We supply pool equipment to a large manufacturer that sells it under its own names and asks for a lower price every year. It now wants a corded robotic pool cleaner for private pools up to 3 m deep. Owners want the floor, walls and waterline scrubbed and the dirt collected, without a hose to the pool's filter.

The robot runs two-hour cycles in chlorinated water of up to 35 °C and then stands in the sun. One person lifts it out, still full of water, by a handle that is easy to reach from the pool's edge. People will also lean on that handle until the robot tips. Dirt must come out without tools. A dealer must be able to change the cable without opening any sealed electrical space.

The control box and the 17 m floating cable, 11 mm thick, already exist. We mould plastics and assemble with screwdrivers. We cannot weld large housings, and the line has no time for shims or for matching parts.

| Need | Target or limit |
|---|---|
| Yearly volume | 20,000 |
| Price ex works, without control box | 210 euros, then 3 % less each year |
| Size, handle up, with the cable's bend sleeve | 560 x 470 x 510 mm at most |
| Mass without the floating cable | 10.5 kg at most |
| Supply | 24 V DC, 4.5 A (108 W) |
| Speed over the floor | 12 m/min at least |
| Water through the filter | 14 m³/h at least |
| Room for dirt | 3 litres at least |
| Lift at the grip, full of water | 200 N |
| Pull on the cable | 200 N |
| Sealed electrical space | IP68; soak test at 0.48 bar |
| Finger safety, machine closed | 5.6 mm child's probe cannot reach the pump's moving parts |

## Design

**Heavy in the hand, nearly weightless in the pool**

I plan for 9.5 kg, or 93 N in air. Under water the robot should weigh only some 5 N, an estimate to be tested in a tank. Only the sealed motor space and the handle's floats may hold air; everything else must flood, vent and drain.

The worst handling load isn't the lift but someone leaning on the folded handle. The grip then lies about 250 mm from the pivot, 90 mm beyond the roller, so the robot tips at 93 × 160 / 90 = 165 N. That puts 165 × 0.25 / 2 = 20.6 N m into each pivot.

**Where the pump goes**

On a wall, the pump's jet must press the robot on. I first consider one large basket with the pump beside it. An off-centre jet would unload one roller, and there is little force to spare. So the pump stands upright in the middle, with a basket on either side. Water enters two floor slots, lifts silicone flaps, passes the mesh and leaves upward between two lids.

The impeller is 71 mm across with a 20 mm hub and 42 mm pitch. At 2,800 rpm it would move 1.96 m/s × 3,645 mm² = 26 m³/h without slip; I expect about 16. The slots, 2 × 238 × 16 mm, then see at most 0.6 m/s.

**Two motors for four brushes**

The robot steers by driving its sides apart, so both rollers are split in the middle. A motor for each half would add two gearmotors of 410 g. That takes the mass to 10.3 kg, almost the limit, and adds two shaft seals and two seal caps to the cost of the motors. The price decides for one gearmotor a side, with belts.

An XL belt takes the drive 2 to 1, from 18 to 36 teeth, to the rear roller. A double-sided T10 belt links it to the front one, 320 mm away. At 90 rpm the gearmotor turns the 100 mm rollers at 45 rpm: 0.1 × π × 45 = 14 m/min. About 1.1 N m at the motor gives 2 N m at the roller after losses, or 2 / 0.05 = 40 N a side. That is far more than 5 N of weight and the brushes' drag need, so grip sets the limit, not torque.

The middle of the small pulley's belt lies 44 mm beyond the middle of the motor's outboard bearing. Left overhanging, it would bend the shaft at its seal. I make the pulley a cup over a chassis boss, with its hub in a plain bush under the belt. The shaft then carries only torque.

Belts need tensioning, but the line has no time for shims. Each roller's outer bush is therefore eccentric by 2.5 mm, with a lever and 13 notches. Six notches of 6° move the axis by 2.5 × sin 36° = 1.5 mm. Plain HDPE bushes running in water also cost less than sealed ball bearings.

**One dry box**

Three separately sealed motors would need more wet connectors and still leave the board to be housed. One box takes everything: two 96.5 mm gearmotors end to end in 250 mm, the pump motor upright above their tails, and the board under its shoulder. We can't weld it, so a cover closes it with a 3 mm gasket cord and twelve screws.

The box is PP with 30 % glass, since it carries warm motors. Its widest plain panel is 75 mm across and 3.2 mm thick, and sees 0.048 × 75² / (2 × 3.2²) = 13 MPa in the soak test.

**Materials and moulds**

At 20,000 a year, moulding suits nearly every piece. It asks for even walls, mostly 2.5 to 3.3 mm, and 0.5 to 1° of draft. The large pieces in the sun are ASA; the shaded chassis is ABS. Wheels, roller caps and buttons are acetal, which slides well when wet. Brushes are pressed EPDM and button onto the tubes. Climbing rings are sliced from PVA sponge, and flaps are die cut.

To hold the price, both lids, baskets, arms and centre supports use one mould each, with the second piece turned by 180°. The side covers do need a left and a right.

The handle's pivots are PBT with 30 % glass. Counting only the 12.5 mm root of the spline, 20.6 N m gives about 54 MPa in shear, too much for plain ABS or ASA. The notch effect of its grooves is still to be worked out. Foam floats in the bar keep the handle upright in the water.

I buy motors, belts, seals, the smaller plain bushes, screws and connectors. Screws, pins, springs and shafts that meet the water are stainless.

**Cable, assembly and service**

The cable enters the right side, where an anchor rated at 300 N and an E-clip pass its pull into the chassis. A slack loop leads to a screwed plug on the box. To change it, the dealer lifts out the centre strip, undoes the plug and pulls the clip. The box stays shut. Inside, the leads go to keyed plugs on one board, which limits each gearmotor to 1.03 A.

The motor box is built and leak-tested first, then screwed into the chassis. Rollers, hubs and belts follow, with the bushes slack; the rear bushes are set before the front ones. Shell, pivots, side covers, cable, baskets, centre strip and handle complete it.

**Check against the brief**

- **Volume:** moulding suits 20,000 a year; press hours are not worked out.
- **Price:** not costed; a costing must include the yearly 3 %. Two gearmotors, plain bushes and shared moulds serve it.
- **Size:** met, 502 × 420 × 459 mm over bend sleeve, arm, brushes and grip, within 560 × 470 × 510.
- **Mass:** not shown. The planned 9.5 kg is less than a tenth under the 10.5 kg limit, so the pieces' masses must be added up.
- **Supply:** to be tested. With both tracks at their limit the sum is 2 × 1.03 + 2.4 + 0.02 = 4.48 A. The 0.02 A to spare is less than the limits' own tolerance, so the board measures the whole supply current and gives the pump only what the tracks leave.
- **Speed:** met by calculation, 14 m/min without slip against 12.
- **Flow:** to be tested. The pump should move 16 m³/h. With clean baskets and bare dams, 0.5 mm below the lids, nearly a fifth would slip past the dams and through the vents unfiltered, which would leave about 13 through the mesh. To reach 14, at most 2 of the 16 m³/h may slip past, so a foam lip under each lid closes on its dam. Of 680 mm² of openings only the vents' 275 remain. Through them 3 × 275 / 680 = 1.2 m³/h slips past, or 1.4 as the suction rises, which leaves about 14.6 through the mesh. That is the price of letting the air out, and a filling test must show whether the vents can be smaller. The margin is thin, and the guard bars may take some of it.
- **Dirt:** met. Each basket holds about 267 × 69 × 144 mm = 2.7 litres above its inlet shelf, less at most 267 × 69 × 20 mm = 0.4 litres in which the flap opens. Two hold 4.6 litres against 3.
- **Lift:** to be tested through bar, tenons, pivots and chassis, along with the reach from the pool's edge.
- **Leaning on the handle:** to be tested. Each stop arm meets its ABS pillar over only 3.2 × 13 mm, with about 1,050 N, or 25 MPa. This is the handle's weak spot, and a robot still full of water tips only at a higher load. The pillar must reach closer to the pivot's axis, for more overlap.
- **Cable pull:** the anchor's 300 N covers the 200 N; clip and chassis are to be tested.
- **IP68 and soak:** to be tested. The 13 MPa leaves out the openings in the box's panels, which need their own sum; cover, gasket and seals must prove themselves.
- **Finger safety:** met with the machine closed, as the grille's gaps are 5.2 mm at its top face, against the probe's 5.6. With a basket out, only the guard bars below keep fingers out. 24 of them would be nearly 7 mm apart and let the small probe through, so there are 30, which leaves 210 / 30 − 1.8 = 5.2 mm. The flow has to be measured with them, and the probe must also be pushed between them, as their free tips can spread.
- **Walls and waterline:** to be tested. At 16 m³/h the jet gives 4.44 kg/s × 1.2 m/s = 5.4 N against 5 N of weight, so the sponge rings need a friction coefficient near 0.9, less whatever suction adds. At the waterline the robot gets heavier as it emerges; if the rings slip, some foam must move into the body from the handle, whose floats emerge first.
- **Two hours at 35 °C:** to be tested. The motors cool only through plastic, and a thermistor slows the pump from 80 °C, which costs flow. Their temperature has to be calculated first.
- **Emptying:** met. Fold the handle away, press a button, lift the lid and take out the basket.
- **Cable change:** met; the motor box stays shut.
- **Sun and chlorine:** to be tested. ASA suits the sun, but the acetal buttons stand in it too, and chlorine slowly attacks acetal; buttons that suffer must become ASA.

design.py (build123d, millimetres) builds the pieces and their assembly, and ends with product, the parts list, where each made piece names the folder of its shop programs. Its other words: bodies: what moves as one, the first standing still; joins: how the copies of a body hold; joints: a tree, each at 0 in the pose drawn; after: joints that move first; holds_by: the pair that keeps a setting, or hand, or load; stops: copies that meet at the end of a range; couples: gears, screws, belts and cables; rolls: how it runs on the floor; springs: their two ends; cables: drawn only; order: each copy with the way it comes from, and how far; show: about six seconds of the product at work; comes_out: pulls right out; along: threaded on before the wire is fixed; beside: lies by the product; bends: pressed aside as the other moves; limbs: a latch, tab or flap that bends as part of its piece; yearly: how many are made in a year; spec: the ratings, loads, sizes and flows of such a product; drives: what moves each axis. Part 1 of 3:

FILE: design.py
"""Corded robotic pool cleaner. X runs along the rollers, the front is -Y, Z is up."""

import math
from functools import cache

from build123d import *


# Moulding
DRAFT, LEAN = 1.0, 0.6  # usual draft; least draft, on deep walls and in bores
WALL, THIN = 3.0, 2.5
PRESS = 0.09  # a seat is so much smaller than its bush or pin
PILOT = {2.9: 2.3, 3.5: 2.8, 4.2: 3.3}  # cored holes for tapping screws
CLEAR = {2.9: 3.2, 3: 3.4, 3.5: 3.9, 4: 4.5, 4.2: 4.6}
HEAD = {2.9: (5.5, 2.4), 3: (5.6, 2.4), 3.5: (6.6, 2.9), 4: (8, 3.1), 4.2: (8, 3.5)}  # pan heads: across, high

# Axes
ROLLER_Y, ROLLER_Z = 160, 50
PIVOT_Z = 194
HANDLE_SWING = 85  # it folds down to about the lids' top
HINGE_Y, HINGE_Z = 27, 229.5
LID_SWING = 171  # a lid folds back until it lies on the other
MOTOR_Z = 56
BUTTON_Z, BUTTON_TRAVEL = 180, 4

# Shell
HEIGHT, CROWN_R = 236, 600  # lids and rim follow one arc from front to rear
SHELL_ROWS = [(85, 203, 188, 0.5), (140, 200.5, 187, 1.2), (190, 194.5, 185.5, 4.5), (240, 185, 183, 10)]  # z, half width, half length, bow of the ends
SKIRT_Z, SHELL_CORNER, RIM_DROP, RIM_ROUND = SHELL_ROWS[0][0], 38, 1, 3.5
MOUTH_X, MOUTH_Z, MOUTH_R, SKIRT_R = 161, 138, 18, 8  # the opening over each roller
BAY_X, BAY_Y = 162, 150  # the opening under the lids
SHELL_SCREW_Y, SHELL_SCREW_Z, SHELL_PAD_X, SHELL_SEAT_X = 122, 96, 199, 201.5
PIVOT_SEAT_X, STRIP_SCREW_Z, STRIP_SEAT_X = 193.2, 224, 184.5
CABLE_D, CABLE_Z = 11, 113  # the cable leaves through the right cover, well under the handle's arm

# Lids and buttons
LID_X, LID_Y, LID_R, LID_BOW, LID_T, LID_GAP = 181, 180, 33, 6, 3, 0.5
LID_EDGE_Y, LID_TAB_X, LID_TAB_Y = 37, 124, 22
KNUCKLE_X, KNUCKLE_W, KNUCKLE_R, LUG_W, PIN_D, PIN_L = 150, 19, 5, 8, 4, 36
STAPLE_X, STAPLE_Y, STAPLE_W, STAPLE_T, STAPLE_Z, CATCH_Z = 32, 173, 10, 2.2, 184, 188
BUTTON_W, BUTTON_H, BUTTON_R, BUTTON_Y, BUTTON_WALL = 42, 38, 11, 186.8, 2
WING_Y, WING_TOP, STEM_D, STEM_Y = 168, 194, 8, 150.5
SPRING_D, SPRING_WIRE, SPRING_COILS, SPRING_FREE = 12, 0.8, 7, 40
LID_SEAL_X, LID_SEAL_Y, LID_SEAL_W, LID_SEAL_H = 139.5, (49.3, 141.6), 5, 4  # its middle line; the basket's rim squeezes it by 30 %

# Centre strip, grille and impeller
STRIP_X, STRIP_Y, STRIP_Z = 181.3, 46, 221
STRIP_RIBS, DAM_T, DAM_H = (68, 100, 126, 140), 2.2, 8.2
DAM_LIP_X, DAM_LIP = 180, 3  # the foam lip under each lid: half its length, and its width and height; the dam squeezes it by 30 %
VENT_D, STRIP_VENTS, DAM_VENT_X, DAM_VENT_W, DAM_VENT_H = 4, (58, 84, 113, 133, 152), 152, 12, 4  # they let the air out of the tub
BUFFER_X, BUFFER_Y, BUFFER_D, BUFFER_H, BUFFER_STEM = 174, 39.5, 8, 12, 4  # the shut lid squeezes it by 1.3
WELL_D, WELL_Z, DUCT_D, DUCT_Z = 78, 212, 73, 188
CLIP_X, CLIP_W, CLIP_T, CLIP_Z, BARB = 46, 8, 1.5, 206.5, 0.6
GRILLE_H, GRILLE_VANES, GRILLE_HUB, GRILLE_RINGS = 6, 18, 22, (17, 23.8, 30.6)  # no opening passes a child's finger of 5.6
GUARD_BARS, GUARD_T, GUARD_W, GUARD_PLAY, GUARD_LAP = 30, 2.2, 3.2, 0.2, 2.5  # the bars round the pump's inlet, 5.2 apart
GUARD_SEAT = 2  # a shoulder on each bar, on which the duct stands
IMPELLER_D, IMPELLER_Z, IMPELLER_H, IMPELLER_HUB = 71, 183, 25, 20
BLADES, BLADE_PITCH, BLADE_ARC, BLADE_T, BLADE_Z = 3, 42, 100, 2.4, 10

# Side covers
COVER_NOSE_Y, COVER_NOSE_Z, COVER_NOSE_R, COVER_TOP_Y, COVER_TOP_Z = 164, 54, 30.5, 91, 146
COVER_FACE = [(221, 20), (227.5, 100), (227, 135), (218, 148)]  # x, z: lower facet, upper facet, top chamfer
COVER_RIM = [(206.5, 0), (206.5, 86), (201, 148)]  # x, z: the rim follows the shell
COVER_UPPER, COVER_LOWER = [(-52, 112), (93, 112)], [(-103, 64), (103, 64)]  # y, z of the four screws
COVER_BOSS_X, COVER_SINK, COVER_ROUND = 198, 4, 2

# Handle
ARM_X, ARM_BOW_R, ARM_BOW_Z, ARM_T, ARM_W, ARM_ROUND, ARM_CORNER = 218.5, 1400, 290, 23, 44, 5, 13
ARM_Z, ARM_TOP, ARM_SCREW_Z = 168, 429, 295
TENON_X, TENON_W, TENON_H, TENON_Z, TENON_POST_X, TENON_PITCH = 183, 24, 36, 406, 191, 18
BAR_X, BAR_TOP, BAR_R, BAR_Y, GRIP_Y, GRIP_H = 203, 459, 1050, 24, 16, 28
BAR_ROUND, BAR_TOP_ROUND, BAR_CHAMFER, BAR_WALL = 7, 13, 6, 3.3
BAR_END_Z, BAR_KNEE, GRIP_X = 376, (107, 389), 57
BAR_WAIST, GRIP_SCREW = (88, 126), (68, 442)  # x where the grip widens; x, z
BAR_LIP_X = 193  # the rear half's lip stops short of the ends, so the halves may differ in length
FLOAT_X = (76, 182)
ARM_VENT_Z, ARM_DRAIN_Z, DRAIN_D = 419, 178, 5
BAR_VENTS = [(0, 450, 7), *[(s * x, z, y) for s in (-1, 1) for x, z, y in ((71, 428, 7), (189, 430, 14), (188, 386, 14))]]  # x, z, y of the pin's end; they flood and drain the bar
PIVOT_D, PIVOT_FLANGE_D, PIVOT_X, SPLINE_X, PIVOT_END_X, COLLAR_D = 16.05, 26, 162.5, 206, 221, 21
SPLINES, SPLINE_D, SPLINE_ROOT, SPLINE_W = 8, 15.1, 12.5, 2.7
STOP_R, STOP_W, STOP_T, STOP_PILLAR = 23, 18, 13, (18, 28)  # the pivot's stop arm, and the radii of the pillar on which it lands

# Rollers: sizes along the axis are measured from the middle of the robot
BRUSH_D, BRUSH_IN, BRUSH_OUT, SLEEVE_T, SLEEVE_BORE = 100, 5, 159, 2.5, 62.6
RING_IN, RING_W, RING_BORE = 103.5, 29, 66
FINS, FIN_ROOT, FIN_TIP, FIN_PIECES, FIN_SLIT = 20, 2.2, 1, 4, 1.2
BRISTLE_ROOT, BRISTLE_TIP, BRISTLES = 2.4, 1.4, 3  # three beside each piece of fin
TAB_STUDS, TAB_REACH, SEAM_W, STUD_D, STUD_HEAD_D = (15, 35, 55, 75, 95, 139, 152), 7, 1, 4, 7  # the brush's seam lies underneath
TUBE_D, TUBE_BORE, TUBE_OUT, KEY_W, KEY_H, FLOOD_R, FLOOD_D = 64, 59.6, 160, 3, 1.2, 22, 6
CAP_D, CAP_IN, CAP_OUT, STUB_D, STUB_OUT = 72, 2.3, 17, 14, 16
SUPPORT_T, FOOT_X, FOOT_Y, FOOT_Z = 3, 9, 100.5, 18
HUB_D, HUB_IN, HUB_OUT, HUB_FLANGE_D = 59, 168.3, 186, 62
JOURNAL_D, HUB_HEX, PULLEY_HEX, HEX_IN = 24.8, 20, 14.2, 146
BUSH_X, BUSH_D, BUSH_BORE, BUSH_FLANGE_T, HOUSING_D, THROW = 180, 33, 25.05, 1.5, 38.6, 2.5  # the eccentric bushes
LEVER_X, LEVER_T, LEVER_W, LEVER_R, LEVER_PIN_R, LEVER_PIN_D = 165.3, 2.2, 14, 50, 43, 2.8
LEVER_PIN_L = 4  # it passes the chassis's wall, and stays in its notch when the bush follows the roller's end play
NOTCHES, NOTCH_ANGLE = 6, 6  # to each side; a notch moves the roller's end by 0.26, all six by 1.5
PULLEY_OUT, PULLEY_FLANGE_D = 205, 61

# Belts: pitch, back outside the pitch line, land inside it, tooth height, half widths at tip and root
T10, XL = (10, 1, 1, 2.5, 1.74, 2.65), (5.08, 0.776, 0.254, 1.27, 0.693, 1.285)
TRACK_TEETH, TRACK_PULLEY, TRACK_W, TRACK_X = 81, 17, 16, 194.5
DRIVE_TEETH, DRIVE_SMALL, DRIVE_LARGE, DRIVE_W, DRIVE_X = 90, 18, 36, 12.7, 176.7
PINION_HUB_D, PINION_IN, PINION_SEAT, PINION_TEETH_X, PINION_OUT, PINION_FLANGE_D = 14, 147, 163, 170, 185.5, 33
PINION_BOSS_D, PINION_BOSS_X, PINION_BUSH_D, PINION_BUSH_L, PINION_FLANGE_X, PINION_FLANGE_T, PINION_FLANGE_BORE = 20.2, 181, 16, 15, 168.7, 1, 20.6

# Chassis
FLOOR_Z, SIDE_X, SIDE_LEAN = 14, 164.4, 0.55
FLOOR_Y, STEP_Z, WELL_Y, WELL_KNEE_Z, LIP_Y, LIP_Z, END_Y = 93, 30, 106, 78, 181.7, 137.5, 155.5
EAR_R = 21.5
INLET_X, INLET_Y, INLET_W, CHIMNEY_Z = 119, 72, 16, 76
DRAIN_Y, DRAIN_Z, DRAIN_W, DRAIN_H, DRAIN_PEG_Z = -55, 31, 44, 20, 49
WEEP_Y, WEEP_Z = 158.5, 127  # a hole at each end drains the pocket behind a button
PEG_D, PEG_HOLE, PEG_HEAD_D, PEG_HEAD_H = 3.5, 3.7, 7, 1.5
FLAP_T, FLAP_ROOT, FLAP_LIFT, DRAIN_LIFT = 1.5, 5, 60, 40
GUIDE_X, GUIDE_Z, GUIDE_PLAY = 65, 207, 0.3  # the ribs that hold a basket upright

# Baskets
BASKET_X, BASKET_Y, BASKET_Z, BASKET_TOP_X, BASKET_TOP_Y, BASKET_TOP_Z = 132, (52, 94), 34.5, 138, (49.7, 146), 232
BASKET_WALL, BASKET_DROP, BASKET_RIM, BASKET_LEDGE, BASKET_PLAY, MESH_T, BASKET_BARS = 2.2, 5.8, 3.2, 6, 0.5, 0.5, 8
MESH_Z = {"inner": (84, 225.5), "outer": (42, 202), "end": (84, 202)}  # the inner mesh reaches the rim, and lets the air out
PANES, INLETS, FLAP_PEG_Y, FLAP_PEGS = 4, 3, 58.7, 5
MESH_SPARE = 2  # more lap at a mesh's ends, since its seat in the hot mould is longer by the shrinkage

# Motor unit
BOX_X, BOX_Y, BOX_Z, BOX_WALL, BOX_R = 124.8, 37.5, 24.5, 3.2, 6  # inside, at the flange
SHOULDER_Z, TOWER_X, TOWER_Z = 96.8, 37, 168  # inside
FLANGE_X, FLANGE_Y, FLANGE_T = 132, 49.5, 4
BOX_SCREWS = [(x, y) for x in (-120, -72, -24, 24, 72, 120) for y in (-45.3, 45.3)]
BOX_FEET = [(x, y) for x in (-141, 141) for y in (-40, 40)]
GASKET_D, GROOVE_W, GROOVE_DEPTH, SPIGOT_H = 3, 3.8, 2.3, 10
MOTOR_FACE_X, CAP_FACE_X, CAP_SCREW, CAP_BOSS_H, CAP_R = 125, 129, (25, 21), 9, 27
MOUNT_D, MOUNT_T, MOUNT_KEYS, MOUNT_KEY_W, MOUNT_SQUEEZE, O_RING_D, O_RING_CORD = 43, 2.5, 6, 4, 0.04, 45, 2  # the gearmotor's flange, and the ring that seals it
CRADLE_X, CRADLE_T, CRADLE_Y = 38.75, 2.9, 22  # under and over a gearmotor's tail
GEAR_D, GEAR_L, CAN_L, GEAR_BOSS, GEAR_PCD, GEAR_SHAFT_L = 36, 39.5, 57, 22, 28, 35
GEAR_BOSS_H, MOUNT_BORE = 2.5, 16
SHAFT_D, SHAFT_FLAT, SEAL_D, SEAL_W = 8, 3, 22, 7  # shaft seal 8 x 22 x 7 and bearing 608 share one bore
PUMP_D, PUMP_L, PUMP_Z, PUMP_EAR, PUMP_END_D, PUMP_FLAT, PUMP_SHAFT_L = 63, 84, 165, 27.5, 6, 2.2, 40
SACHET, SACHET_AT = (36, 31, 11), (80, -18.5)  # desiccant
BOARD_X, BOARD_Z, BOARD_L, BOARD_W, BOARD_T, BOARD_R, BOARD_EDGE = -81, 88.8, 80, 66, 1.6, 2, 4.5
SOCKETS = {"supply": (22, -26, 3), "pump": (22, 26, 4), "right": (2, 26, 2), "left": (-18, 26, 2)}  # x, y from the board's middle, ways
SOCKET_PITCH, SOCKET_W, SOCKET_H, SOCKET_HOLE, PLUG_H = 3.96, 8.5, 3.2, 1.7, 16.5  # JST VH
WET_X, WET_D, WET_FLATS, WET_NUT_H = 58, 20, 25, 6  # the wet socket, M20 x 1.5 in the box's shoulder
WET_THREAD_D, WET_H, WET_PLUG_D, WET_PLUG_H = 18, 17.5, 21.5, 46  # M18 x 1 for the plug's nut; heights over the shoulder
ANCHOR_D, ANCHOR_COLLAR_D, ANCHOR_IN, ANCHOR_SEAT_X, ANCHOR_OUT, SLEEVE_OUT = 22.5, 29, 157.5, 190, 228, 260  # the cable's strain relief; the wet plug passes its hole
ANCHOR_KEY, E_CLIP_D, E_CLIP_OUT, E_CLIP_T, E_CLIP_X = 4, 15, 29, 1.5, 160.6  # a lug keeps it from turning; the clip is DIN 6799 15
COIL_AT, COIL_R, SWIVEL_AT, SWIVEL_D, SWIVEL_L, PLUG_AT, PLUG_D, PLUG_L = (250, 420), 55, (285, 200), 30, 80, (240, 550), 28, 62

SIDES = (-1, 1)
CROWN_Z = HEIGHT - CROWN_R
FLOOR_TOP = FLOOR_Z + WALL
SLEEVE_R = TUBE_D / 2 + SLEEVE_T
BOARD_HOLES = [(u * (BOARD_L / 2 - BOARD_EDGE), v * (BOARD_W / 2 - BOARD_EDGE)) for u in SIDES for v in SIDES]
CAP_SCREWS = [(u * CAP_SCREW[0], v * CAP_SCREW[1]) for u in SIDES for v in SIDES]
PUMP_SCREWS = [(u * PUMP_EAR, v * PUMP_EAR) for u in SIDES for v in SIDES]
GEAR_SCREWS = [(u * GEAR_PCD / 8**0.5, v * GEAR_PCD / 8**0.5) for u in SIDES for v in SIDES]
TENON_POSTS = [TENON_Z + s * TENON_PITCH / 2 for s in SIDES]
FLAP_PEG_X = [(k - (FLAP_PEGS - 1) / 2) * 2 * INLET_X / FLAP_PEGS for k in range(FLAP_PEGS)]
DRAIN_PEGS = [k * DRAIN_W / 2.5 for k in (-1, 0, 1)]
DRAIN_FLAP = (-DRAIN_W / 2 - 4, DRAIN_W / 2 + 4, DRAIN_Z - DRAIN_H / 2 - 4 - DRAIN_PEG_Z, 6, 4)  # from, to, from, to, corner radius; about the row of pegs
INLET_FLAP = (-INLET_X - 3, INLET_X + 3, FLAP_PEG_Y - INLET_Y - INLET_W / 2 - 3, 4.5, 3)
ROLLERS = [(side, y) for y in (-ROLLER_Y, ROLLER_Y) for side in SIDES]  # front left, front right, rear left, rear right


def slope(angle):
    return math.tan(math.radians(angle))


def pitch_r(belt, teeth):
    return belt[0] * teeth / (2 * math.pi)


def centres(belt, teeth, n1, n2):
    """The distance between two pulleys that an endless belt of so many teeth spans."""
    r1, r2, c = pitch_r(belt, n1), pitch_r(belt, n2), belt[0] * teeth / 2
    for _ in range(20):
        a = math.asin((r1 - r2) / c)
        c = (belt[0] * teeth - r1 * (math.pi + 2 * a) - r2 * (math.pi - 2 * a)) / (2 * math.cos(a))
    return c


DRIVE_SPAN = centres(XL, DRIVE_TEETH, DRIVE_LARGE, DRIVE_SMALL)
MOTOR_Y = ROLLER_Y - math.sqrt(DRIVE_SPAN**2 - (MOTOR_Z - ROLLER_Z) ** 2)


# Sketch and feature helpers


def level(z, down=False):
    """A sketch plane (x, y) at that height."""
    return Plane((0, 0, z), (1, 0, 0), (0, 0, -1 if down else 1))


def across(x):
    """A sketch plane (y, z) that faces +X."""
    return Plane.YZ.offset(x)


def facing(y):
    """A sketch plane (x, z) that faces -Y."""
    return Plane.XZ.offset(-y)


def outline(*corners):
    """A polygon through (u, v) or (u, v, corner radius)."""
    points = [c[:2] for c in corners]
    area = sum(a[0] * b[1] - a[1] * b[0] for a, b in zip(points, points[1:] + points[:1]))
    with BuildSketch() as sketch:
        Polygon(*(points if area > 0 else points[::-1]), align=None)
        for u, v, r in (c for c in corners if len(c) > 2):
            fillet(sketch.vertices().sort_by_distance((u, v, 0))[0], r)
    return sketch.face()


def mirrored(*half):
    """A polygon of which the half at positive u is given."""
    return outline(*half, *[(-c[0], *c[1:]) for c in half[::-1]])


def oblong(u0, u1, v0, v1, r=0):
    return outline(*[(u, v, r) if r else (u, v) for u, v in ((u0, v0), (u1, v0), (u1, v1), (u0, v1))])


def centred(half_u, half_v, r=0):
    return oblong(-half_u, half_u, -half_v, half_v, r)


def bowed(half_u, half_v, r, bow):
    """An oblong with round corners whose ends bulge by bow."""
    with BuildSketch() as plan:
        with BuildLine():
            for s in SIDES:
                ThreePointArc((-half_u, s * (half_v - bow)), (0, s * half_v), (half_u, s * (half_v - bow)))
                Line((s * half_u, bow - half_v), (s * half_u, half_v - bow))
        make_face()
        fillet(plan.vertices(), r)
    return plan.face() if plan.face().normal_at().Z > 0 else -plan.face()


def disc(d, u=0, v=0):
    return Face(Wire.make_circle(d / 2, Plane((u, v, 0))))


def hexagon(flats):
    return outline(*[(flats / 3**0.5 * math.cos(k * math.pi / 3), flats / 3**0.5 * math.sin(k * math.pi / 3)) for k in range(6)])


def grown(face, by):
    return Face(face.outer_wire().offset_2d(by, kind=Kind.INTERSECTION)) if by else face


def prism(plane, face, length, draft=0.0):
    """The face extruded from the plane, narrowing by the draft; a negative length goes against the plane's normal."""
    solid = Solid.extrude_taper(face, (0, 0, abs(length)), draft) if draft else Solid.extrude(face, (0, 0, abs(length)))
    return (solid if length > 0 else solid.mirror(Plane.XY)).moved(plane.location)


def post(at, way, d, length, draft=0.0):
    """A round boss or hole, d across at its start, that narrows by the draft."""
    plane = Plane(at, z_dir=way)
    return Solid.make_cone(d / 2, d / 2 - length * slope(draft), length, plane) if draft else Solid.make_cylinder(d / 2, length, plane)


def pilot(at, way, d, depth):
    """A cored hole for a tapping screw."""
    return post(at, way, PILOT[d] + 0.1, depth, 0.55)


def funnel(at, way, d, depth):
    """A lead-in of 45 degrees at the mouth of a hole that is d across."""
    return Solid.make_cone(d / 2 + depth, d / 2 - 0.3, depth + 0.3, Plane(at, z_dir=way))


def nose(z, d):
    """What a lead-in of 45 degrees takes off an end that points to -Z, and is d across at z."""
    return turned((d / 2, z), (d / 2 + 4, z + 4), (d / 2 + 4, z))


def block(x0, x1, y0, y1, z0, z1):
    return Solid.make_box(abs(x1 - x0), abs(y1 - y0), abs(z1 - z0), Plane((min(x0, x1), min(y0, y1), min(z0, z1))))


def turned(*corners):
    """A profile (radius, z) revolved about Z."""
    return Solid.revolve(Plane.XZ * outline(*corners), 360, Axis.Z)


def both_sides(*solids):
    return [*solids, *(s.mirror(Plane.YZ) for s in solids)]


def both_ends(*solids):
    return [*solids, *(s.mirror(Plane.XZ) for s in solids)]


def around(count, *solids, start=0.0):
    return [s.rotate(Axis.Z, start + k * 360 / count) for k in range(count) for s in solids]


def axial(side, x=0, y=0, z=0, turn=0):
    """Own Z outward on that side, own X up, then turned about the product's X."""
    return Pos(side * x, y, z) * Rot(turn, 0, 0) * Plane((0, 0, 0), Z, side * X).location


def under_crown(drop):
    """All that lies more than drop below the lids' top face."""
    r, y = CROWN_R - drop, 260
    z = CROWN_Z + math.sqrt(r * r - y * y)
    with BuildSketch() as arch:
        with BuildLine():
            ThreePointArc((y, z), (0, HEIGHT - drop), (-y, z))
            Polyline((-y, z), (-y, -60), (y, -60), (y, z))
        make_face()
    return prism(across(-260), arch.face(), 520)


def crown(y, drop=0):
    return CROWN_Z + math.sqrt((CROWN_R - drop) ** 2 - y * y)


X, Y, Z = Vector(1, 0, 0), Vector(0, 1, 0), Vector(0, 0, 1)


# Shell, lids and buttons


@cache
def shell_body(inset):
    return Solid.make_loft([level(z) * bowed(x - inset, y - inset, SHELL_CORNER - inset, bulge).outer_wire() for z, x, y, bulge in SHELL_ROWS])


def shell_mouth(more=0):
    """Both openings over the rollers."""
    foot = MOUTH_X + (MOUTH_Z - SKIRT_Z) * slope(DRAFT)
    opening = mirrored((foot + 20, SKIRT_Z - 5), (foot + 20, SKIRT_Z), (foot, SKIRT_Z, SKIRT_R), (MOUTH_X, MOUTH_Z, MOUTH_R))
    return both_ends(prism(facing(-175), opening, 20 + more))


def shell_side_holes(side):
    """What the mould's slide on that side forms."""
    out = side * X
    holes = [post((side * 210, y, z), -out, 10.5, 18) for y, z in COVER_UPPER]
    for y in (-SHELL_SCREW_Y, SHELL_SCREW_Y):
        holes += [post((side * SHELL_SEAT_X, y, SHELL_SCREW_Z), out, 10, 9), post((side * 210, y, SHELL_SCREW_Z), -out, CLEAR[4.2], 12)]
    holes += [post((side * PIVOT_SEAT_X, 0, PIVOT_Z), out, 24.6, 17), post((side * 210, 0, PIVOT_Z), -out, 18.1, 21)]
    holes += [post((side * STRIP_SEAT_X, 0, STRIP_SCREW_Z), out, 7.4, 25), post((side * 210, 0, STRIP_SCREW_Z), -out, CLEAR[3.5], 29)]
    if side > 0:
        half = ANCHOR_COLLAR_D / 2 + 1
        holes.append(prism(across(192), oblong(-half, half, SKIRT_Z - 20, CABLE_Z + half, half - 0.5), 18))
    return holes


def button_outline(more=0):
    return oblong(-BUTTON_W / 2 - more, BUTTON_W / 2 + more, BUTTON_Z - BUTTON_H / 2 - more, BUTTON_Z + BUTTON_H / 2 + more, BUTTON_R + more)


def shell_window():
    return prism(facing(-181), button_outline(0.3), 14)


def shell_top_holes():
    """The filter bay, the notch for the centre strip and the slots for the lids' staples."""
    bay = mirrored((BAY_X, -BAY_Y, 8), (BAY_X, -STRIP_Y - 1), (LID_X + LID_GAP, -STRIP_Y - 1), (LID_X + LID_GAP, STRIP_Y + 1), (BAY_X, STRIP_Y + 1), (BAY_X, BAY_Y, 8))
    slot = oblong(STAPLE_X - STAPLE_W / 2 - 1, STAPLE_X + STAPLE_W / 2 + 1, -STAPLE_Y - 6, -STAPLE_Y + 3.5, 1)
    return [prism(level(HEIGHT + 1), grown(bay, 0.06), -27, LEAN), *both_ends(*both_sides(prism(level(212), slot, -11, DRAFT)))]


def shell_recess():
    return prism(level(HEIGHT + 1), bowed(LID_X + LID_GAP + 0.3, LID_Y + LID_GAP, LID_R + LID_GAP, LID_BOW), -40).cut(under_crown(LID_T))


@cache
def make_shell():
    with BuildPart() as shell:
        add(shell_body(0))
        add(under_crown(RIM_DROP), mode=Mode.INTERSECT)
        fillet(shell.faces().filter_by(GeomType.CYLINDER).sort_by(Axis.Z)[-1].edges(), RIM_ROUND)
        add(shell_body(WALL) & under_crown(LID_T + WALL), mode=Mode.SUBTRACT)
        # Inside: seats for the four screws, pads for the centre strip, guides and stops for the buttons
        pads = [prism(level(SHELL_SCREW_Z + 22), oblong(SHELL_PAD_X - 0.18, SHELL_PAD_X + 8, y - 7, y + 7), -30, LEAN) for y in (-SHELL_SCREW_Y, SHELL_SCREW_Y)]
        pads.append(prism(level(HEIGHT), oblong(STRIP_X - 1, STRIP_X + 8, -6.5, 6.5), STRIP_SCREW_Z - 6 - HEIGHT, DRAFT))
        guide = prism(level(212), oblong(BUTTON_W / 2 + 0.1, BUTTON_W / 2 + 2.7, -190, -WING_Y + (212 - WING_TOP) * slope(LEAN)), BUTTON_Z - 14 - 212, LEAN)
        tongue = prism(level(216), oblong(-STEM_D / 2, STEM_D / 2, -END_Y + 0.8, -END_Y + 3.4), BUTTON_Z + STEM_D / 2 + 0.3 - 216, LEAN)
        inside = shell_body(WALL / 2) & under_crown(LID_T + WALL / 2)
        add([s & inside for s in both_sides(*pads) + both_ends(tongue, *both_sides(guide))])
        add(shell_recess(), mode=Mode.SUBTRACT)
        add(shell_top_holes(), mode=Mode.SUBTRACT)
        add(shell_mouth(), mode=Mode.SUBTRACT)
        add(both_ends(shell_window()), mode=Mode.SUBTRACT)
        for hole in shell_side_holes(-1) + shell_side_holes(1):
            add(hole, mode=Mode.SUBTRACT)
    return shell.part


def lid_outline():
    near, far = KNUCKLE_X - KNUCKLE_W / 2 - 0.5, KNUCKLE_X + KNUCKLE_W / 2 + 0.5
    hinge_side = mirrored((LID_X + 1, -LID_Y - 1), (LID_X + 1, -LID_TAB_Y), (far, -LID_TAB_Y), (far, -HINGE_Y - 8), (near, -HINGE_Y - 8), (near, -LID_TAB_Y), (LID_TAB_X, -LID_TAB_Y, 2), (LID_TAB_X, -LID_EDGE_Y, 3))
    return (bowed(LID_X, LID_Y, LID_R, LID_BOW) & hinge_side).faces()[0]


def staple_windows():
    return both_sides(block(STAPLE_X - 2.8, STAPLE_X + 2.8, -STAPLE_Y - 2, -STAPLE_Y + STAPLE_T + 1, CATCH_Z, CATCH_Z + 5.5))


def lid_pin_hole():
    return post((KNUCKLE_X - PIN_L / 2 - 1, -HINGE_Y, HINGE_Z), X, PIN_D + 0.3, PIN_L + 2)


def lid_seal_band(outer, inner):
    """A wall round a basket's mouth, between two distances from the seal's middle line."""
    def line(more):
        return prism(level(190), oblong(-LID_SEAL_X - more, LID_SEAL_X + more, -LID_SEAL_Y[1] - more, -LID_SEAL_Y[0] + more, 4.5 + more), 50)

    return line(outer).cut(line(inner))


def make_dam_lip():
    """It closes the gap between a lid and the centre strip's dam."""
    y = STRIP_Y - DAM_T / 2
    with BuildPart() as lip:
        add(prism(level(190), oblong(-DAM_LIP_X, DAM_LIP_X, -y - DAM_LIP / 2, -y + DAM_LIP / 2), 50))
        add(under_crown(LID_T), mode=Mode.INTERSECT)
        add(under_crown(LID_T + DAM_LIP), mode=Mode.SUBTRACT)
    return lip.part


def make_lid_seal():
    with BuildPart() as seal:
        add(lid_seal_band(LID_SEAL_W / 2, -LID_SEAL_W / 2))
        add(under_crown(LID_T), mode=Mode.INTERSECT)
        add(under_crown(LID_T + LID_SEAL_H), mode=Mode.SUBTRACT)
    return seal.part


@cache
def make_lid():
    with BuildPart() as lid:
        add(prism(level(190), lid_outline(), 50))
        add(under_crown(0), mode=Mode.INTERSECT)
        top = lid.faces().sort_by(SortBy.AREA)[-2:].sort_by(Axis.Z)[-1]
        fillet([e for e in top.edges() if e.center().Y < -LID_EDGE_Y - 1], 1.2)
        add(under_crown(LID_T), mode=Mode.SUBTRACT)
        # Underneath: the skirt along the outlet channel, the rib that locates the seal, two stiffeners, staples and hinge lugs
        channel = mirrored((LID_TAB_X + 2.3, -LID_EDGE_Y - 2.3), (LID_TAB_X + 2.3, -HINGE_Y + 1), (LID_TAB_X + 0.1, -HINGE_Y + 1), (LID_TAB_X + 0.1, -LID_EDGE_Y - 0.1, 3))
        skirt = prism(level(HEIGHT), channel, STRIP_Z + 0.7 - HEIGHT, LEAN)
        seal = lid_seal_band(-LID_SEAL_W / 2 - 0.1, -LID_SEAL_W / 2 - 1.7).cut(under_crown(LID_T + 2))
        ribs = [prism(level(crown(y)), oblong(-BASKET_TOP_X + 8, BASKET_TOP_X - 8, -y - 0.9, -y + 0.9), -9, DRAFT) for y in (78, 108)]
        staple = prism(level(212), oblong(STAPLE_X - STAPLE_W / 2 - 0.3, STAPLE_X + STAPLE_W / 2 + 0.3, -STAPLE_Y - 0.3, -STAPLE_Y + STAPLE_T + 0.3), STAPLE_Z - 212, LEAN)
        lug = outline((-HINGE_Y - KNUCKLE_R, HEIGHT), (-HINGE_Y - KNUCKLE_R + 0.4, HINGE_Z - KNUCKLE_R, 4.3), (-HINGE_Y + KNUCKLE_R - 0.4, HINGE_Z - KNUCKLE_R, 4.3), (-HINGE_Y + KNUCKLE_R - 0.1, HEIGHT))
        lugs = [prism(across(KNUCKLE_X + s * (KNUCKLE_W / 2 + 0.5)), lug, s * LUG_W) for s in SIDES]
        gusset = outline((-HINGE_Y - 2, HEIGHT), (-HINGE_Y - 2, HINGE_Z - 4), (-STRIP_Y + DAM_T + 1.1, HINGE_Z - 1), (-STRIP_Y + DAM_T + 0.8, HEIGHT))
        lugs += [prism(across(x - 3), gusset, 6) & prism(level(HEIGHT), oblong(x - 1.4, x + 1.4, -60, 0), -15, DRAFT) for x in (KNUCKLE_X + s * (KNUCKLE_W / 2 + 2.2) for s in SIDES)]
        add([s & under_crown(LID_T / 2) for s in [skirt, seal, *ribs, *both_sides(staple, *lugs)]])
        add(staple_windows() + both_sides(lid_pin_hole()), mode=Mode.SUBTRACT)
    return lid.part


@cache
def make_button():
    with BuildPart() as button:
        add(prism(facing(-WING_Y + 2), button_outline(0.15), BUTTON_Y - WING_Y + 2, LEAN))
        fillet(button.faces().sort_by(Axis.Y)[0].edges(), 1)
        # Wings stop it on the shell's guides and carry the barbs
        wing = oblong(BUTTON_W / 2 - 1.5, STAPLE_X + 4, BUTTON_Z - 10, WING_TOP, 1.5)
        barb = outline((-WING_Y + 1, CATCH_Z + 0.4), (-STAPLE_Y, CATCH_Z + 0.5), (-STAPLE_Y, CATCH_Z + 1.2), (-WING_Y, CATCH_Z + 5.8), (-WING_Y + 1, CATCH_Z + 5.8))
        stop = post((BUTTON_W / 2 + 5, -WING_Y + 1, BUTTON_Z), Y, 3.6, WING_Y - 1 - end_wall(BUTTON_Z - 1.8) - BUTTON_TRAVEL, DRAFT)
        add(both_sides(prism(facing(-WING_Y + 2), wing, 2), prism(across(STAPLE_X - 2.2), barb, 4.4), stop))
        add(prism(facing(-WING_Y + 2), button_outline(0.15 - BUTTON_WALL), BUTTON_Y - WING_Y + 2 - BUTTON_WALL, LEAN), mode=Mode.SUBTRACT)
        add(post((0, -BUTTON_Y + 1, BUTTON_Z), Y, STEM_D + 0.6, BUTTON_Y - 1 - STEM_Y, LEAN))
        add(post((0, -STEM_Y, BUTTON_Z), -Y, 5, BUTTON_Y - BUTTON_WALL - STEM_Y, LEAN), mode=Mode.SUBTRACT)
        add([prism(facing(-BUTTON_Y + 0.2), oblong(-w, w, BUTTON_Z + z, BUTTON_Z + z + 1.4, 0.6), 0.6) for w, z in ((6, 11), (5, 7), (4, 3))])  # finger ridges
    return button.part


def end_wall(z):
    """The outer face of the chassis's end wall, behind the button."""
    return END_Y - (z - 115) * slope(LEAN)


SPRING_FITTED = BUTTON_Y - BUTTON_WALL - end_wall(BUTTON_Z - SPRING_D / 2)


def make_button_spring():
    with BuildPart() as spring:
        with BuildSketch():
            Circle(SPRING_D / 2)
            Circle(SPRING_D / 2 - SPRING_WIRE, mode=Mode.SUBTRACT)
        extrude(amount=SPRING_FITTED)
    return spring.part


# Side covers


def cover_body(inset):
    with BuildSketch() as plan:
        add(mirrored((COVER_NOSE_Y, COVER_NOSE_Z - COVER_NOSE_R), cover_tangent(), (COVER_TOP_Y, COVER_TOP_Z, 8)))
        with Locations(*[(s * COVER_NOSE_Y, COVER_NOSE_Z) for s in SIDES]):
            Circle(COVER_NOSE_R)
    (x0, z0), (x1, z1), (x2, z2), (x3, z3) = COVER_FACE
    section = outline((190, z0), (x0 - inset, z0), (x1 - inset, z1), (x2 - inset, z2 - inset / 3), (x3 - inset, z3 - inset / 3), (190, z3))
    return prism(across(198), grown(plan.face(), -inset), 34, DRAFT) & prism(facing(210), section, 420)


def cover_tangent():
    """Where the slant from the top corner meets the round nose."""
    dy, dz = COVER_TOP_Y - COVER_NOSE_Y, COVER_TOP_Z - COVER_NOSE_Z
    a = math.atan2(dz, dy) - math.acos(COVER_NOSE_R / math.hypot(dy, dz))
    return COVER_NOSE_Y + COVER_NOSE_R * math.cos(a), COVER_NOSE_Z + COVER_NOSE_R * math.sin(a)


def cover_rim(more=0):
    """All that lies inboard of the cover's rim."""
    return prism(facing(260), outline((150, -60), (COVER_RIM[0][0] + more, -60), *[(x + more, z) for x, z in COVER_RIM[1:]], (COVER_RIM[-1][0] + more, 210), (150, 210)), 520)


def cover_seat(z):
    """Where a screw's head bears, just under the cover's face."""
    (x0, z0), (x1, z1) = next((a, b) for a, b in zip(COVER_FACE, COVER_FACE[1:]) if z <= b[1])
    return x0 + (x1 - x0) * (z - z0) / (z1 - z0) - COVER_SINK


def cover_holes():
    seats = [(cover_seat(z), y, z) for y, z in COVER_UPPER + COVER_LOWER]
    return [s for x, y, z in seats for s in (post((x + 8, y, z), -X, 9.4, 8, DRAFT), post((x + 1, y, z), -X, CLEAR[4.2] + 0.4, x + 1 - COVER_BOSS_X, LEAN))]


def cover_cable_hole():
    return post((COVER_FACE[1][0] + 2, 0, CABLE_Z), -X, ANCHOR_COLLAR_D + 1.2, 7, DRAFT)


@cache
def side_cover():
    with BuildPart() as cover:
        add(cover_body(0))
        lower, upper = [face.edges() for face in cover.faces() if face.normal_at().X > 0.99]
        fillet([edge for edge in [*lower, *upper] if (edge in lower) != (edge in upper)], COVER_ROUND)
        add([cover_body(WALL), cover_rim()], mode=Mode.SUBTRACT)
        inside = cover_body(WALL / 2)
        for y, z in COVER_UPPER + COVER_LOWER:
            x = cover_seat(z)
            add([post((x + 8, y, z), -X, 14, 8 + THIN, DRAFT) & inside, post((x, y, z), -X, 9.2, x - COVER_BOSS_X, LEAN)])
        ribs = [prism(across(232), oblong(y - 1.1, y + 1.1, 0, 160), -17, DRAFT) for y in (-128, -75, -25, 25, 70, 128)]
        add([rib & inside for rib in ribs])
        for hole in cover_holes():
            add(hole, mode=Mode.SUBTRACT)
    return cover.part


def make_right_cover():
    with BuildPart() as cover:
        add(side_cover())
        add(cover_cable_hole(), mode=Mode.SUBTRACT)
    return cover.part


def make_left_cover():
    with BuildPart() as cover:
        add(side_cover())
        mirror(about=Plane.YZ, mode=Mode.REPLACE)
    return cover.part


# Handle


def bow(out):
    """All that lies inboard of the arm's bowed inner face, moved out by so much."""
    r, reach = ARM_BOW_R + out, 200
    x = ARM_X - ARM_BOW_R + math.sqrt(r * r - reach * reach)
    with BuildSketch() as side:
        with BuildLine():
            ThreePointArc((x, ARM_BOW_Z - reach), (ARM_X + out, ARM_BOW_Z), (x, ARM_BOW_Z + reach))
            Polyline((x, ARM_BOW_Z + reach), (120, ARM_BOW_Z + reach), (120, ARM_BOW_Z - reach), (x, ARM_BOW_Z - reach))
        make_face()
    return prism(facing(80), side.face(), 160)


def bow_x(z, out=0):
    return ARM_X - ARM_BOW_R + math.sqrt((ARM_BOW_R + out) ** 2 - (z - ARM_BOW_Z) ** 2)


def arm_plan(inset=0):
    return mirrored((ARM_W / 2 - inset, ARM_Z + inset, ARM_W / 2 - 0.5 - inset), (ARM_W / 2 - inset, ARM_TOP - inset, ARM_CORNER - inset))


@cache
def arm_body(inset):
    with BuildPart() as body:
        add(prism(across(208), arm_plan(inset), 40, DRAFT))
        add(bow(ARM_T - inset), mode=Mode.INTERSECT)
        fillet(body.faces().sort_by(Axis.X)[-1].edges(), ARM_ROUND - inset)
    return body.solid()


def arm_holes():
    """For the pivot's screw, and the vent that lets the air out as the arm floods."""
    vent = post((244, 0, ARM_VENT_Z), -X, VENT_D + 0.3, 244 - bow_x(ARM_VENT_Z, ARM_T - THIN - 1), DRAFT)
    return [post((244, 0, PIVOT_Z), -X, 9.2, 244 - PIVOT_END_X - 6, DRAFT), post((244, 0, PIVOT_Z), -X, CLEAR[4.2], 244 - PIVOT_END_X), vent]


@cache
def make_arm():
    with BuildPart() as arm:
        add(arm_body(0))
        add([arm_body(THIN), bow(THIN)], mode=Mode.SUBTRACT)
        inside = arm_body(THIN / 2)
        bosses = [post((244, 0, z), -X, 7.6, 244 - bow_x(z) - THIN - 1, LEAN) for z in (ARM_SCREW_Z, TENON_Z)]
        bosses.append(post((244, 0, PIVOT_Z), -X, 14, 244 - PIVOT_END_X - 3, DRAFT))
        ribs = [prism(across(244), oblong(-ARM_W / 2, ARM_W / 2, z - 1, z + 1), bow_x(z) + 9 - 244, DRAFT) for z in (225, 260, 330, 368)]
        add([s & inside for s in bosses + ribs])
        add([pilot((bow_x(z) + THIN, 0, z), X, 3.5, ARM_T - 2 * THIN) for z in (ARM_SCREW_Z, TENON_Z)], mode=Mode.SUBTRACT)
        for hole in arm_holes():
            add(hole, mode=Mode.SUBTRACT)
    return arm.part


def tenon_holes():
    return [post((TENON_POST_X, -20, z), Y, 8.6, 40) for z in TENON_POSTS]


def splined(more):
    """The section of the pivot's end. The groove on +X is left out, so that an arm fits one way only."""
    groove = oblong(SPLINE_ROOT / 2 + more, SPLINE_D, more - SPLINE_W / 2, SPLINE_W / 2 - more)
    with BuildSketch() as section:
        Circle(SPLINE_D / 2 + more)
        add(around(SPLINES, groove)[1:], mode=Mode.SUBTRACT)
    return section.face()


def spline(more):
    """Along Z, with draft toward its end."""
    taper = (PIVOT_END_X - SPLINE_X) * slope(LEAN)
    return Solid.make_loft([level(SPLINE_X) * splined(more).outer_wire(), level(PIVOT_END_X) * splined(more - taper).outer_wire()], ruled=True)


def arm_cover_pockets():
    """What is open toward the middle of the robot: the tenon's hollow, the pivot's socket, the screw holes and the drain."""
    hollow = prism(across(TENON_X), oblong(-TENON_W / 2 + 2, TENON_W / 2 - 2, TENON_Z - TENON_H / 2 + 2, TENON_Z + TENON_H / 2 - 2, 2), bow_x(TENON_Z) - TENON_X, LEAN)
    socket = [spline(0.08).moved(axial(1, z=PIVOT_Z)), funnel((SPLINE_X, 0, PIVOT_Z), X, SPLINE_ROOT + 0.8, 1.5)]
    holes = [post((SPLINE_X, 0, z), X, CLEAR[d], 24) for z, d in ((PIVOT_Z, 4.2), (ARM_SCREW_Z, 3.5), (TENON_Z, 3.5))]
    return [hollow, *socket, post((bow_x(ARM_DRAIN_Z) - 1, 0, ARM_DRAIN_Z), X, DRAIN_D, THIN + 2, DRAFT), post((bow_x(ARM_SCREW_Z) + 1, 0, ARM_SCREW_Z), -X, 7.4, 4), *holes]


@cache
def make_arm_cover():
    with BuildPart() as cover:
        add(prism(across(208), arm_plan(0.2), 20))
        add(bow(THIN), mode=Mode.INTERSECT)
        lip = prism(across(208), arm_plan(THIN + 0.45), 20).cut(prism(across(208), arm_plan(THIN + 2), 20))
        add(lip & bow(THIN + 2))
        add(bow(0), mode=Mode.SUBTRACT)
        tenon = oblong(-TENON_W / 2 - 0.35, TENON_W / 2 + 0.35, TENON_Z - TENON_H / 2 - 0.35, TENON_Z + TENON_H / 2 + 0.35, 4)
        add(prism(across(217), tenon, TENON_X - 217, LEAN) & bow(THIN / 2))
        add([post((bow_x(z) + 0.8, 0, z), X, 11, THIN + 0.2) for z in (ARM_SCREW_Z, TENON_Z)])
        hub = bow_x(PIVOT_Z) + THIN / 2
        add([post((hub, 0, PIVOT_Z), -X, COLLAR_D, hub - SPLINE_X, DRAFT), post((hub, 0, PIVOT_Z), X, COLLAR_D, PIVOT_END_X + 3 - hub, DRAFT)])
        for pocket in arm_cover_pockets() + tenon_holes():
            add(pocket, mode=Mode.SUBTRACT)
    return cover.part


def bar_arc(x, drop=0):
    return BAR_TOP - BAR_R + math.sqrt((BAR_R - drop) ** 2 - x * x)


@cache
def bar_outline(inset):
    """The bar seen from the front, drawn on past both ends."""
    far, knee = BAR_X + 25, (BAR_KNEE[0] + 0.5 * inset, BAR_KNEE[1] + 0.95 * inset)
    low = knee[1] + (BAR_END_Z - BAR_KNEE[1]) * (far - knee[0]) / (BAR_X - BAR_KNEE[0])
    grip = (GRIP_X + 0.4 * inset, bar_arc(GRIP_X + 0.4 * inset, GRIP_H - inset))
    with BuildSketch() as front:
        with BuildLine():
            ThreePointArc((far, bar_arc(far, inset)), (0, BAR_TOP - inset), (-far, bar_arc(far, inset)))
            ThreePointArc((-grip[0], grip[1]), (0, BAR_TOP - GRIP_H + inset), grip)
            for s in SIDES:
                Polyline(*[(s * x, z) for x, z in (grip, knee, (far, low), (far, bar_arc(far, inset)))])
        make_face()
        for s in SIDES:
            fillet(front.vertices().sort_by_distance((s * grip[0], grip[1], 0))[0], 45 + inset)
            fillet(front.vertices().sort_by_distance((s * knee[0], knee[1], 0))[0], 16 - inset)
    return front.face() if front.face().normal_at().Z > 0 else -front.face()


def bar_ends(inset):
    """Both ends of the bar seen from the front, with their chamfers."""
    top, low = bar_arc(BAR_X) - BAR_CHAMFER, BAR_END_Z + BAR_CHAMFER
    return grown(mirrored((BAR_X - 40, low - 40), (BAR_X, low), (BAR_X, top), (BAR_X - 40, top + 40)), -inset)


@cache
def bar_body(inset):
    """The front half of the bar, solid."""
    far, thick, slim = BAR_X + 30, BAR_Y - inset, GRIP_Y - inset
    with BuildPart() as body:
        loft([facing(0) * bar_outline(inset), facing(-BAR_Y - 2) * bar_outline(inset + 0.6)], ruled=True)
        add(prism(level(350), mirrored((far, 1), (far, -thick), (BAR_WAIST[1], -thick, 50 - inset), (BAR_WAIST[0], -slim, 50 + inset)), 120), mode=Mode.INTERSECT)
        for top, r in ((True, BAR_TOP_ROUND), (False, BAR_ROUND)):
            front = [f for f in body.faces() if abs(f.normal_at().Z) < 0.001 and f.normal_at().Y < -0.9]
            rim = [e for f in front for e in f.edges() if abs((e @ 1).X - (e @ 0).X) > 0.5 and abs(e.center().X) < BAR_X]
            fillet([e for e in rim if (e.center().Z > bar_arc(e.center().X, BAR_TOP_ROUND + 3)) == top], r - inset)
        straight = BAR_Y - BAR_CHAMFER - 0.4 * inset
        ends = [facing(-y) * bar_ends(inset + more).outer_wire() for y, more in ((0, 0), (straight, 0.5), (straight + 8, 8.5))]
        add(Solid.make_loft(ends, ruled=True), mode=Mode.INTERSECT)
    return body.solid()


BAR_SCREWS = [(s * x, z, seat) for s in SIDES for x, z, seat in [(*GRIP_SCREW, 6), *[(TENON_POST_X, z, 15) for z in TENON_POSTS]]]  # x, z, distance of the head's seat from the joint


def bar_window():
    return both_sides(prism(facing(0), oblong(BAR_X - 6, BAR_X + 2, TENON_Z - TENON_H / 2 - 0.35, TENON_Z + TENON_H / 2 + 0.35), TENON_W / 2 + 0.25, LEAN))


def bar_lap(inset):
    """The outline of the stepped joint between the halves."""
    return (bar_outline(inset) & bar_ends(inset)).faces()[0]


def bar_half(rear):
    with BuildPart() as half:
        add(bar_body(0))
        add(bar_body(BAR_WALL), mode=Mode.SUBTRACT)
        inside = bar_body(BAR_WALL / 2)
        for x, z, seat in BAR_SCREWS:
            add(post((x, -BAR_Y, z), Y, 8.5, BAR_Y, LEAN) & inside)
            if rear:
                add(post((x, -BAR_Y, z), Y, 11.6, BAR_Y - seat + 2.3, DRAFT) & inside)
        if rear:
            add(prism(facing(0), bar_lap(BAR_WALL / 2 + 0.1), -2).cut(prism(facing(0), bar_lap(BAR_WALL), -2), *both_sides(block(BAR_LIP_X, BAR_X, -1, 3, BAR_END_Z, BAR_TOP))))
            for hole in bar_holes():
                add(hole, mode=Mode.SUBTRACT)
        else:
            add(prism(facing(0), bar_lap(BAR_WALL / 2), 2.2).cut(prism(facing(0), bar_lap(BAR_WALL + 0.5), 2.2)), mode=Mode.SUBTRACT)
            add([pilot((x, 0, z), -Y, 3.5, (BAR_Y if abs(x) > BAR_WAIST[1] else GRIP_Y) - BAR_WALL) for x, z, seat in BAR_SCREWS], mode=Mode.SUBTRACT)
        add(bar_window(), mode=Mode.SUBTRACT)
    return half.part


def bar_holes():
    vents = [post((x, -BAR_Y - 1, z), Y, DRAIN_D + 0.3, BAR_Y + 1 - y, DRAFT) for x, z, y in BAR_VENTS]
    return vents + [s for x, z, seat in BAR_SCREWS for s in (post((x, -BAR_Y - 1, z), Y, 7.6, BAR_Y + 1 - seat, DRAFT), post((x, -seat - 1, z), Y, CLEAR[3.5] + 0.3, seat + 1, LEAN))]


@cache
def make_bar_front():
    return bar_half(rear=False)


@cache
def make_bar_rear():
    return bar_half(rear=True)


@cache
def make_float():
    with BuildPart() as foam:
        add(bar_body(BAR_WALL + 0.1))
        add(prism(level(350), outline((FLOAT_X[0], 0), (FLOAT_X[1], 0), (FLOAT_X[1] - 1, -BAR_Y), (FLOAT_X[0] + 1, -BAR_Y)), 120), mode=Mode.INTERSECT)
        mirror(about=Plane.XZ)
    return foam.part


def pivot_bores():
    """The hollows of head, stop arm and stem, and the hole for the screw."""
    back = PIVOT_X - STOP_T
    hollows = [post((0, 0, back), Z, PIVOT_FLANGE_D - 7, STOP_T - 3.5, DRAFT), prism(level(back), oblong(12.5, STOP_R - 3.5, 3.5 - STOP_W / 2, STOP_W / 2 - 3.5, 2), STOP_T - 3.5, DRAFT)]
    return [*hollows, post((0, 0, back), Z, 8.4, SPLINE_X - THIN - back, LEAN), pilot((0, 0, PIVOT_END_X), -Z, 4.2, PIVOT_END_X - SPLINE_X + THIN)]


def make_pivot():
    """Along Z; its stop arm points to +X. The push that tips the robot twists it with 20 N m."""
    back = PIVOT_X - STOP_T
    with BuildPart() as pivot:
        # The stop arm's end is an arc about the axis, so that it swings clear under the centre strip
        arm = prism(level(back), oblong(0, STOP_R + 1, -STOP_W / 2, STOP_W / 2), STOP_T, LEAN) & post((0, 0, back), Z, 2 * STOP_R, STOP_T, LEAN)
        add([post((0, 0, back), Z, PIVOT_FLANGE_D, STOP_T, LEAN), arm])
        add([post((0, 0, PIVOT_X), Z, PIVOT_D, SPLINE_X - 0.2 - PIVOT_X, 0.55), post((0, 0, SPLINE_X - 0.2), Z, SPLINE_D, 0.2), spline(0)])
        for bore in pivot_bores():
            add(bore, mode=Mode.SUBTRACT)
    return pivot.part


# Rollers. Each piece lies along Z, at its distance from the middle of the robot; +X is up in the product.


def tube_key(start, end, more=0):
    return block(TUBE_D / 2 - 1, TUBE_D / 2 + KEY_H + more, -KEY_W / 2 - more, KEY_W / 2 + more, start, end)


def flood_holes(z, depth, start=0):
    """They let the water into a roller, and out of it."""
    return around(6, post((FLOOD_R, 0, z), -Z, FLOOD_D, depth), start=start)

def tube_socket():
    return [prism(level(TUBE_OUT), hexagon(HUB_HEX + 0.4), HEX_IN - TUBE_OUT, LEAN), funnel((0, 0, TUBE_OUT), -Z, HUB_HEX + 0.4, 2), pilot((0, 0, HEX_IN), -Z, 4.2, 17), *flood_holes(TUBE_OUT, THIN)]


@cache
def tube_room():
    with BuildPart() as room:
        add(post((0, 0, BRUSH_IN), Z, TUBE_BORE, TUBE_OUT - THIN - BRUSH_IN, 0.5))
        add(prism(level(TUBE_OUT), hexagon(HUB_HEX + 0.4 + 2 * THIN), HEX_IN - THIN - TUBE_OUT, LEAN), mode=Mode.SUBTRACT)
        add(post((0, 0, HEX_IN), -Z, 9, 17, DRAFT), mode=Mode.SUBTRACT)
        add(around(6, prism(level(TUBE_OUT), oblong(12, TUBE_D / 2, -0.9, 0.9), -14, DRAFT), start=30), mode=Mode.SUBTRACT)
    return room.solid()


def make_roller_tube():
    with BuildPart() as tube:
        add(post((0, 0, BRUSH_IN), Z, TUBE_D, TUBE_OUT - BRUSH_IN))
        add(tube_key(BRUSH_IN, TUBE_OUT))
        stud = turned((0, -1), (STUD_D / 2, -1), (STUD_D / 2, SLEEVE_T + 0.1), (STUD_HEAD_D / 2, SLEEVE_T + 0.1), (STUD_HEAD_D / 2, SLEEVE_T + 0.7), (STUD_D / 2 - 0.3, SLEEVE_T + 2), (0, SLEEVE_T + 2))
        add([stud.moved(Plane((-TUBE_D / 2, 0, z), z_dir=-X).location) for z in TAB_STUDS])
        add([tube_room(), *tube_socket()], mode=Mode.SUBTRACT)
    return tube.part


def make_roller_cap():
    with BuildPart() as cap:
        r, narrow, bore = TUBE_BORE / 2 + 0.05, (CAP_OUT - BRUSH_IN) * slope(LEAN), STUB_D / 2 + 0.17
        add(turned((bore, CAP_IN), (CAP_D / 2, CAP_IN), (CAP_D / 2 - 0.1, BRUSH_IN), (r, BRUSH_IN), (r - narrow, CAP_OUT), (r - narrow - 0.6, CAP_OUT + 1), (r - 2, CAP_OUT + 1), (r - 2.3, BRUSH_IN),
                   (bore + 2.6, BRUSH_IN), (bore + 2.3, CAP_OUT), (bore - 0.15, CAP_OUT)))
        add(around(6, prism(level(BRUSH_IN - 1), oblong(bore + 1.5, r - 1.2, -0.9, 0.9), 10, DRAFT)))
        add(flood_holes(BRUSH_IN, BRUSH_IN - CAP_IN, start=30), mode=Mode.SUBTRACT)
    return cap.part


def brush_bore():
    return [post((0, 0, 0), Z, SLEEVE_BORE, TUBE_OUT + 5), tube_key(0, TUBE_OUT + 5, 0.1)]


def brush_seam():
    """The brush is a mat that wraps round its tube. Its two edges end in tabs, which lie between each other and button onto the tube's studs."""
    ends = [0, *[(a + b) / 2 for a, b in zip(TAB_STUDS, TAB_STUDS[1:])], TUBE_OUT + 5]
    inner, outer, half = 4 - SLEEVE_BORE / 2, -SLEEVE_R - 1, SEAM_W / 2
    tips = [block(inner, outer, (-1) ** k * TAB_REACH - half, (-1) ** k * TAB_REACH + half, a - half, b + half) for k, (a, b) in enumerate(zip(ends, ends[1:]))]
    flanks = [block(inner, outer, -TAB_REACH, TAB_REACH, z - half, z + half) for z in ends[1:-1]]
    return tips + flanks + [post((outer, 0, z), X, STUD_D, inner - outer) for z in TAB_STUDS]


@cache
def make_brush():
    piece = (RING_IN - BRUSH_IN) / FIN_PIECES
    spans = [(BRUSH_IN + k * piece, BRUSH_IN + (k + 1) * piece - FIN_SLIT) for k in range(FIN_PIECES)] + [(RING_IN + RING_W + FIN_SLIT / 2, BRUSH_OUT)]
    fin = outline((SLEEVE_R - 0.5, -FIN_ROOT / 2), (BRUSH_D / 2, -FIN_TIP / 2), (BRUSH_D / 2, FIN_TIP / 2), (SLEEVE_R - 0.5, FIN_ROOT / 2))
    fins = [prism(level(a), fin, b - a) for a, b in spans]
    reach = BRUSH_D / 2 - SLEEVE_R - 0.5
    pins = [Solid.make_cone(BRISTLE_ROOT / 2, BRISTLE_TIP / 2, reach, Plane((SLEEVE_R - 0.5, 0, a + (k + 0.5) * piece / BRISTLES), z_dir=X)) for a, b in spans for k in range(BRISTLES)]
    with BuildPart() as brush:
        add(post((0, 0, BRUSH_IN), Z, 2 * SLEEVE_R, BRUSH_OUT - BRUSH_IN))
        add([row.rotate(Axis.Z, k * 360 / FINS) for k in range(FINS) if k != FINS // 2 for row in fins])
        add([row.rotate(Axis.Z, (k + 0.5) * 360 / FINS) for k in range(FINS) if k not in (FINS // 2 - 1, FINS // 2) for row in pins])
        add(brush_bore(), mode=Mode.SUBTRACT)
        add(brush_seam(), mode=Mode.SUBTRACT)
    return brush.part


def make_climbing_ring():
    with BuildPart() as ring:
        with BuildSketch():
            Circle(BRUSH_D / 2)
            Circle(RING_BORE / 2, mode=Mode.SUBTRACT)
        extrude(amount=RING_W)
    return ring.part


def toothed(belt, teeth, more=0):
    """A pulley's outline, with a groove on +X."""
    pitch, back, land, high, tip, root = belt
    r = pitch_r(belt, teeth) - land + 0.04 + more
    tip, root = tip + 0.1 - more, root + 0.4 - more
    groove = outline((r - high - 0.24, -tip), (r + 0.41, -root), (r + 0.41, root), (r - high - 0.24, tip))
    with BuildSketch() as wheel:
        Circle(r)
        with PolarLocations(0, teeth):
            add(groove, mode=Mode.SUBTRACT)
    return wheel.face()


def toothed_rim(belt, teeth, start, end):
    """Teeth with draft, from the flange at start down to the open end, where a chamfer leads them into the belt."""
    rim = Solid.make_loft([level(start) * toothed(belt, teeth).outer_wire(), level(end) * toothed(belt, teeth, (end - start) * slope(LEAN)).outer_wire()], ruled=True)
    return rim.cut(nose(end, 2 * (pitch_r(belt, teeth) - belt[2] - 1)))


def hub_hollow():
    """The bore and the hexagon socket that take the belt pulley, and the screw hole."""
    bore = JOURNAL_D / 2 - 2.6
    return [turned((0, HUB_OUT), (bore + 1.5, HUB_OUT), (bore, HUB_OUT - 3), (bore - 0.25, TUBE_OUT + 3.2), (0, TUBE_OUT + 3.2)),
            prism(level(TUBE_OUT + 3.2), hexagon(PULLEY_HEX + 0.4), HEX_IN + THIN - TUBE_OUT - 3.2, LEAN), funnel((0, 0, TUBE_OUT + 3.2), -Z, PULLEY_HEX + 0.4, 1.4), post((0, 0, HEX_IN), Z, CLEAR[4.2], THIN)]


def hub_core():
    """The journal that runs in the chassis's bush, and the hexagon that enters the roller tube."""
    with BuildPart() as core:
        add(turned((0, TUBE_OUT + 0.6), (JOURNAL_D / 2 - 0.7, TUBE_OUT + 0.6), (JOURNAL_D / 2 - 0.2, TUBE_OUT + 1.6), (JOURNAL_D / 2, BUSH_X + 1.8), (JOURNAL_D / 2 + 3, BUSH_X + 1.8), (JOURNAL_D / 2 + 3.2, HUB_OUT - THIN),
                   (HUB_D / 2 - 2, HUB_OUT - THIN), (HUB_D / 2 - 2, HUB_OUT), (0, HUB_OUT)))
        add(prism(level(TUBE_OUT + 0.6), hexagon(HUB_HEX + 0.25), HEX_IN - TUBE_OUT - 0.6, LEAN))
        add(nose(HEX_IN, HUB_HEX - 3), mode=Mode.SUBTRACT)
        for hollow in hub_hollow():
            add(hollow, mode=Mode.SUBTRACT)
    return core.part


def make_front_hub():
    with BuildPart() as hub:
        add(hub_core())
        add(turned((HUB_FLANGE_D / 2, HUB_OUT), (HUB_FLANGE_D / 2, HUB_OUT - 1.8), (HUB_D / 2, HUB_OUT - 1.8), (HUB_D / 2 - 0.3, HUB_IN), (HUB_D / 2 - 2.4, HUB_IN), (HUB_D / 2 - 2.7, HUB_OUT - THIN), (HUB_D / 2 - 2.7, HUB_OUT)))
    return hub.part


def make_drive_hub():
    with BuildPart() as hub:
        add(toothed_rim(XL, DRIVE_LARGE, HUB_OUT - THIN, HUB_IN))
        add(post((0, 0, HUB_IN), Z, HUB_D - 8, HUB_OUT - THIN - HUB_IN, LEAN), mode=Mode.SUBTRACT)
        add(turned((HUB_D / 2 - 5, HUB_OUT - THIN), (HUB_FLANGE_D / 2, HUB_OUT - THIN), (HUB_FLANGE_D / 2, HUB_OUT), (HUB_D / 2 - 5, HUB_OUT)))
        add(hub_core())
    return hub.part
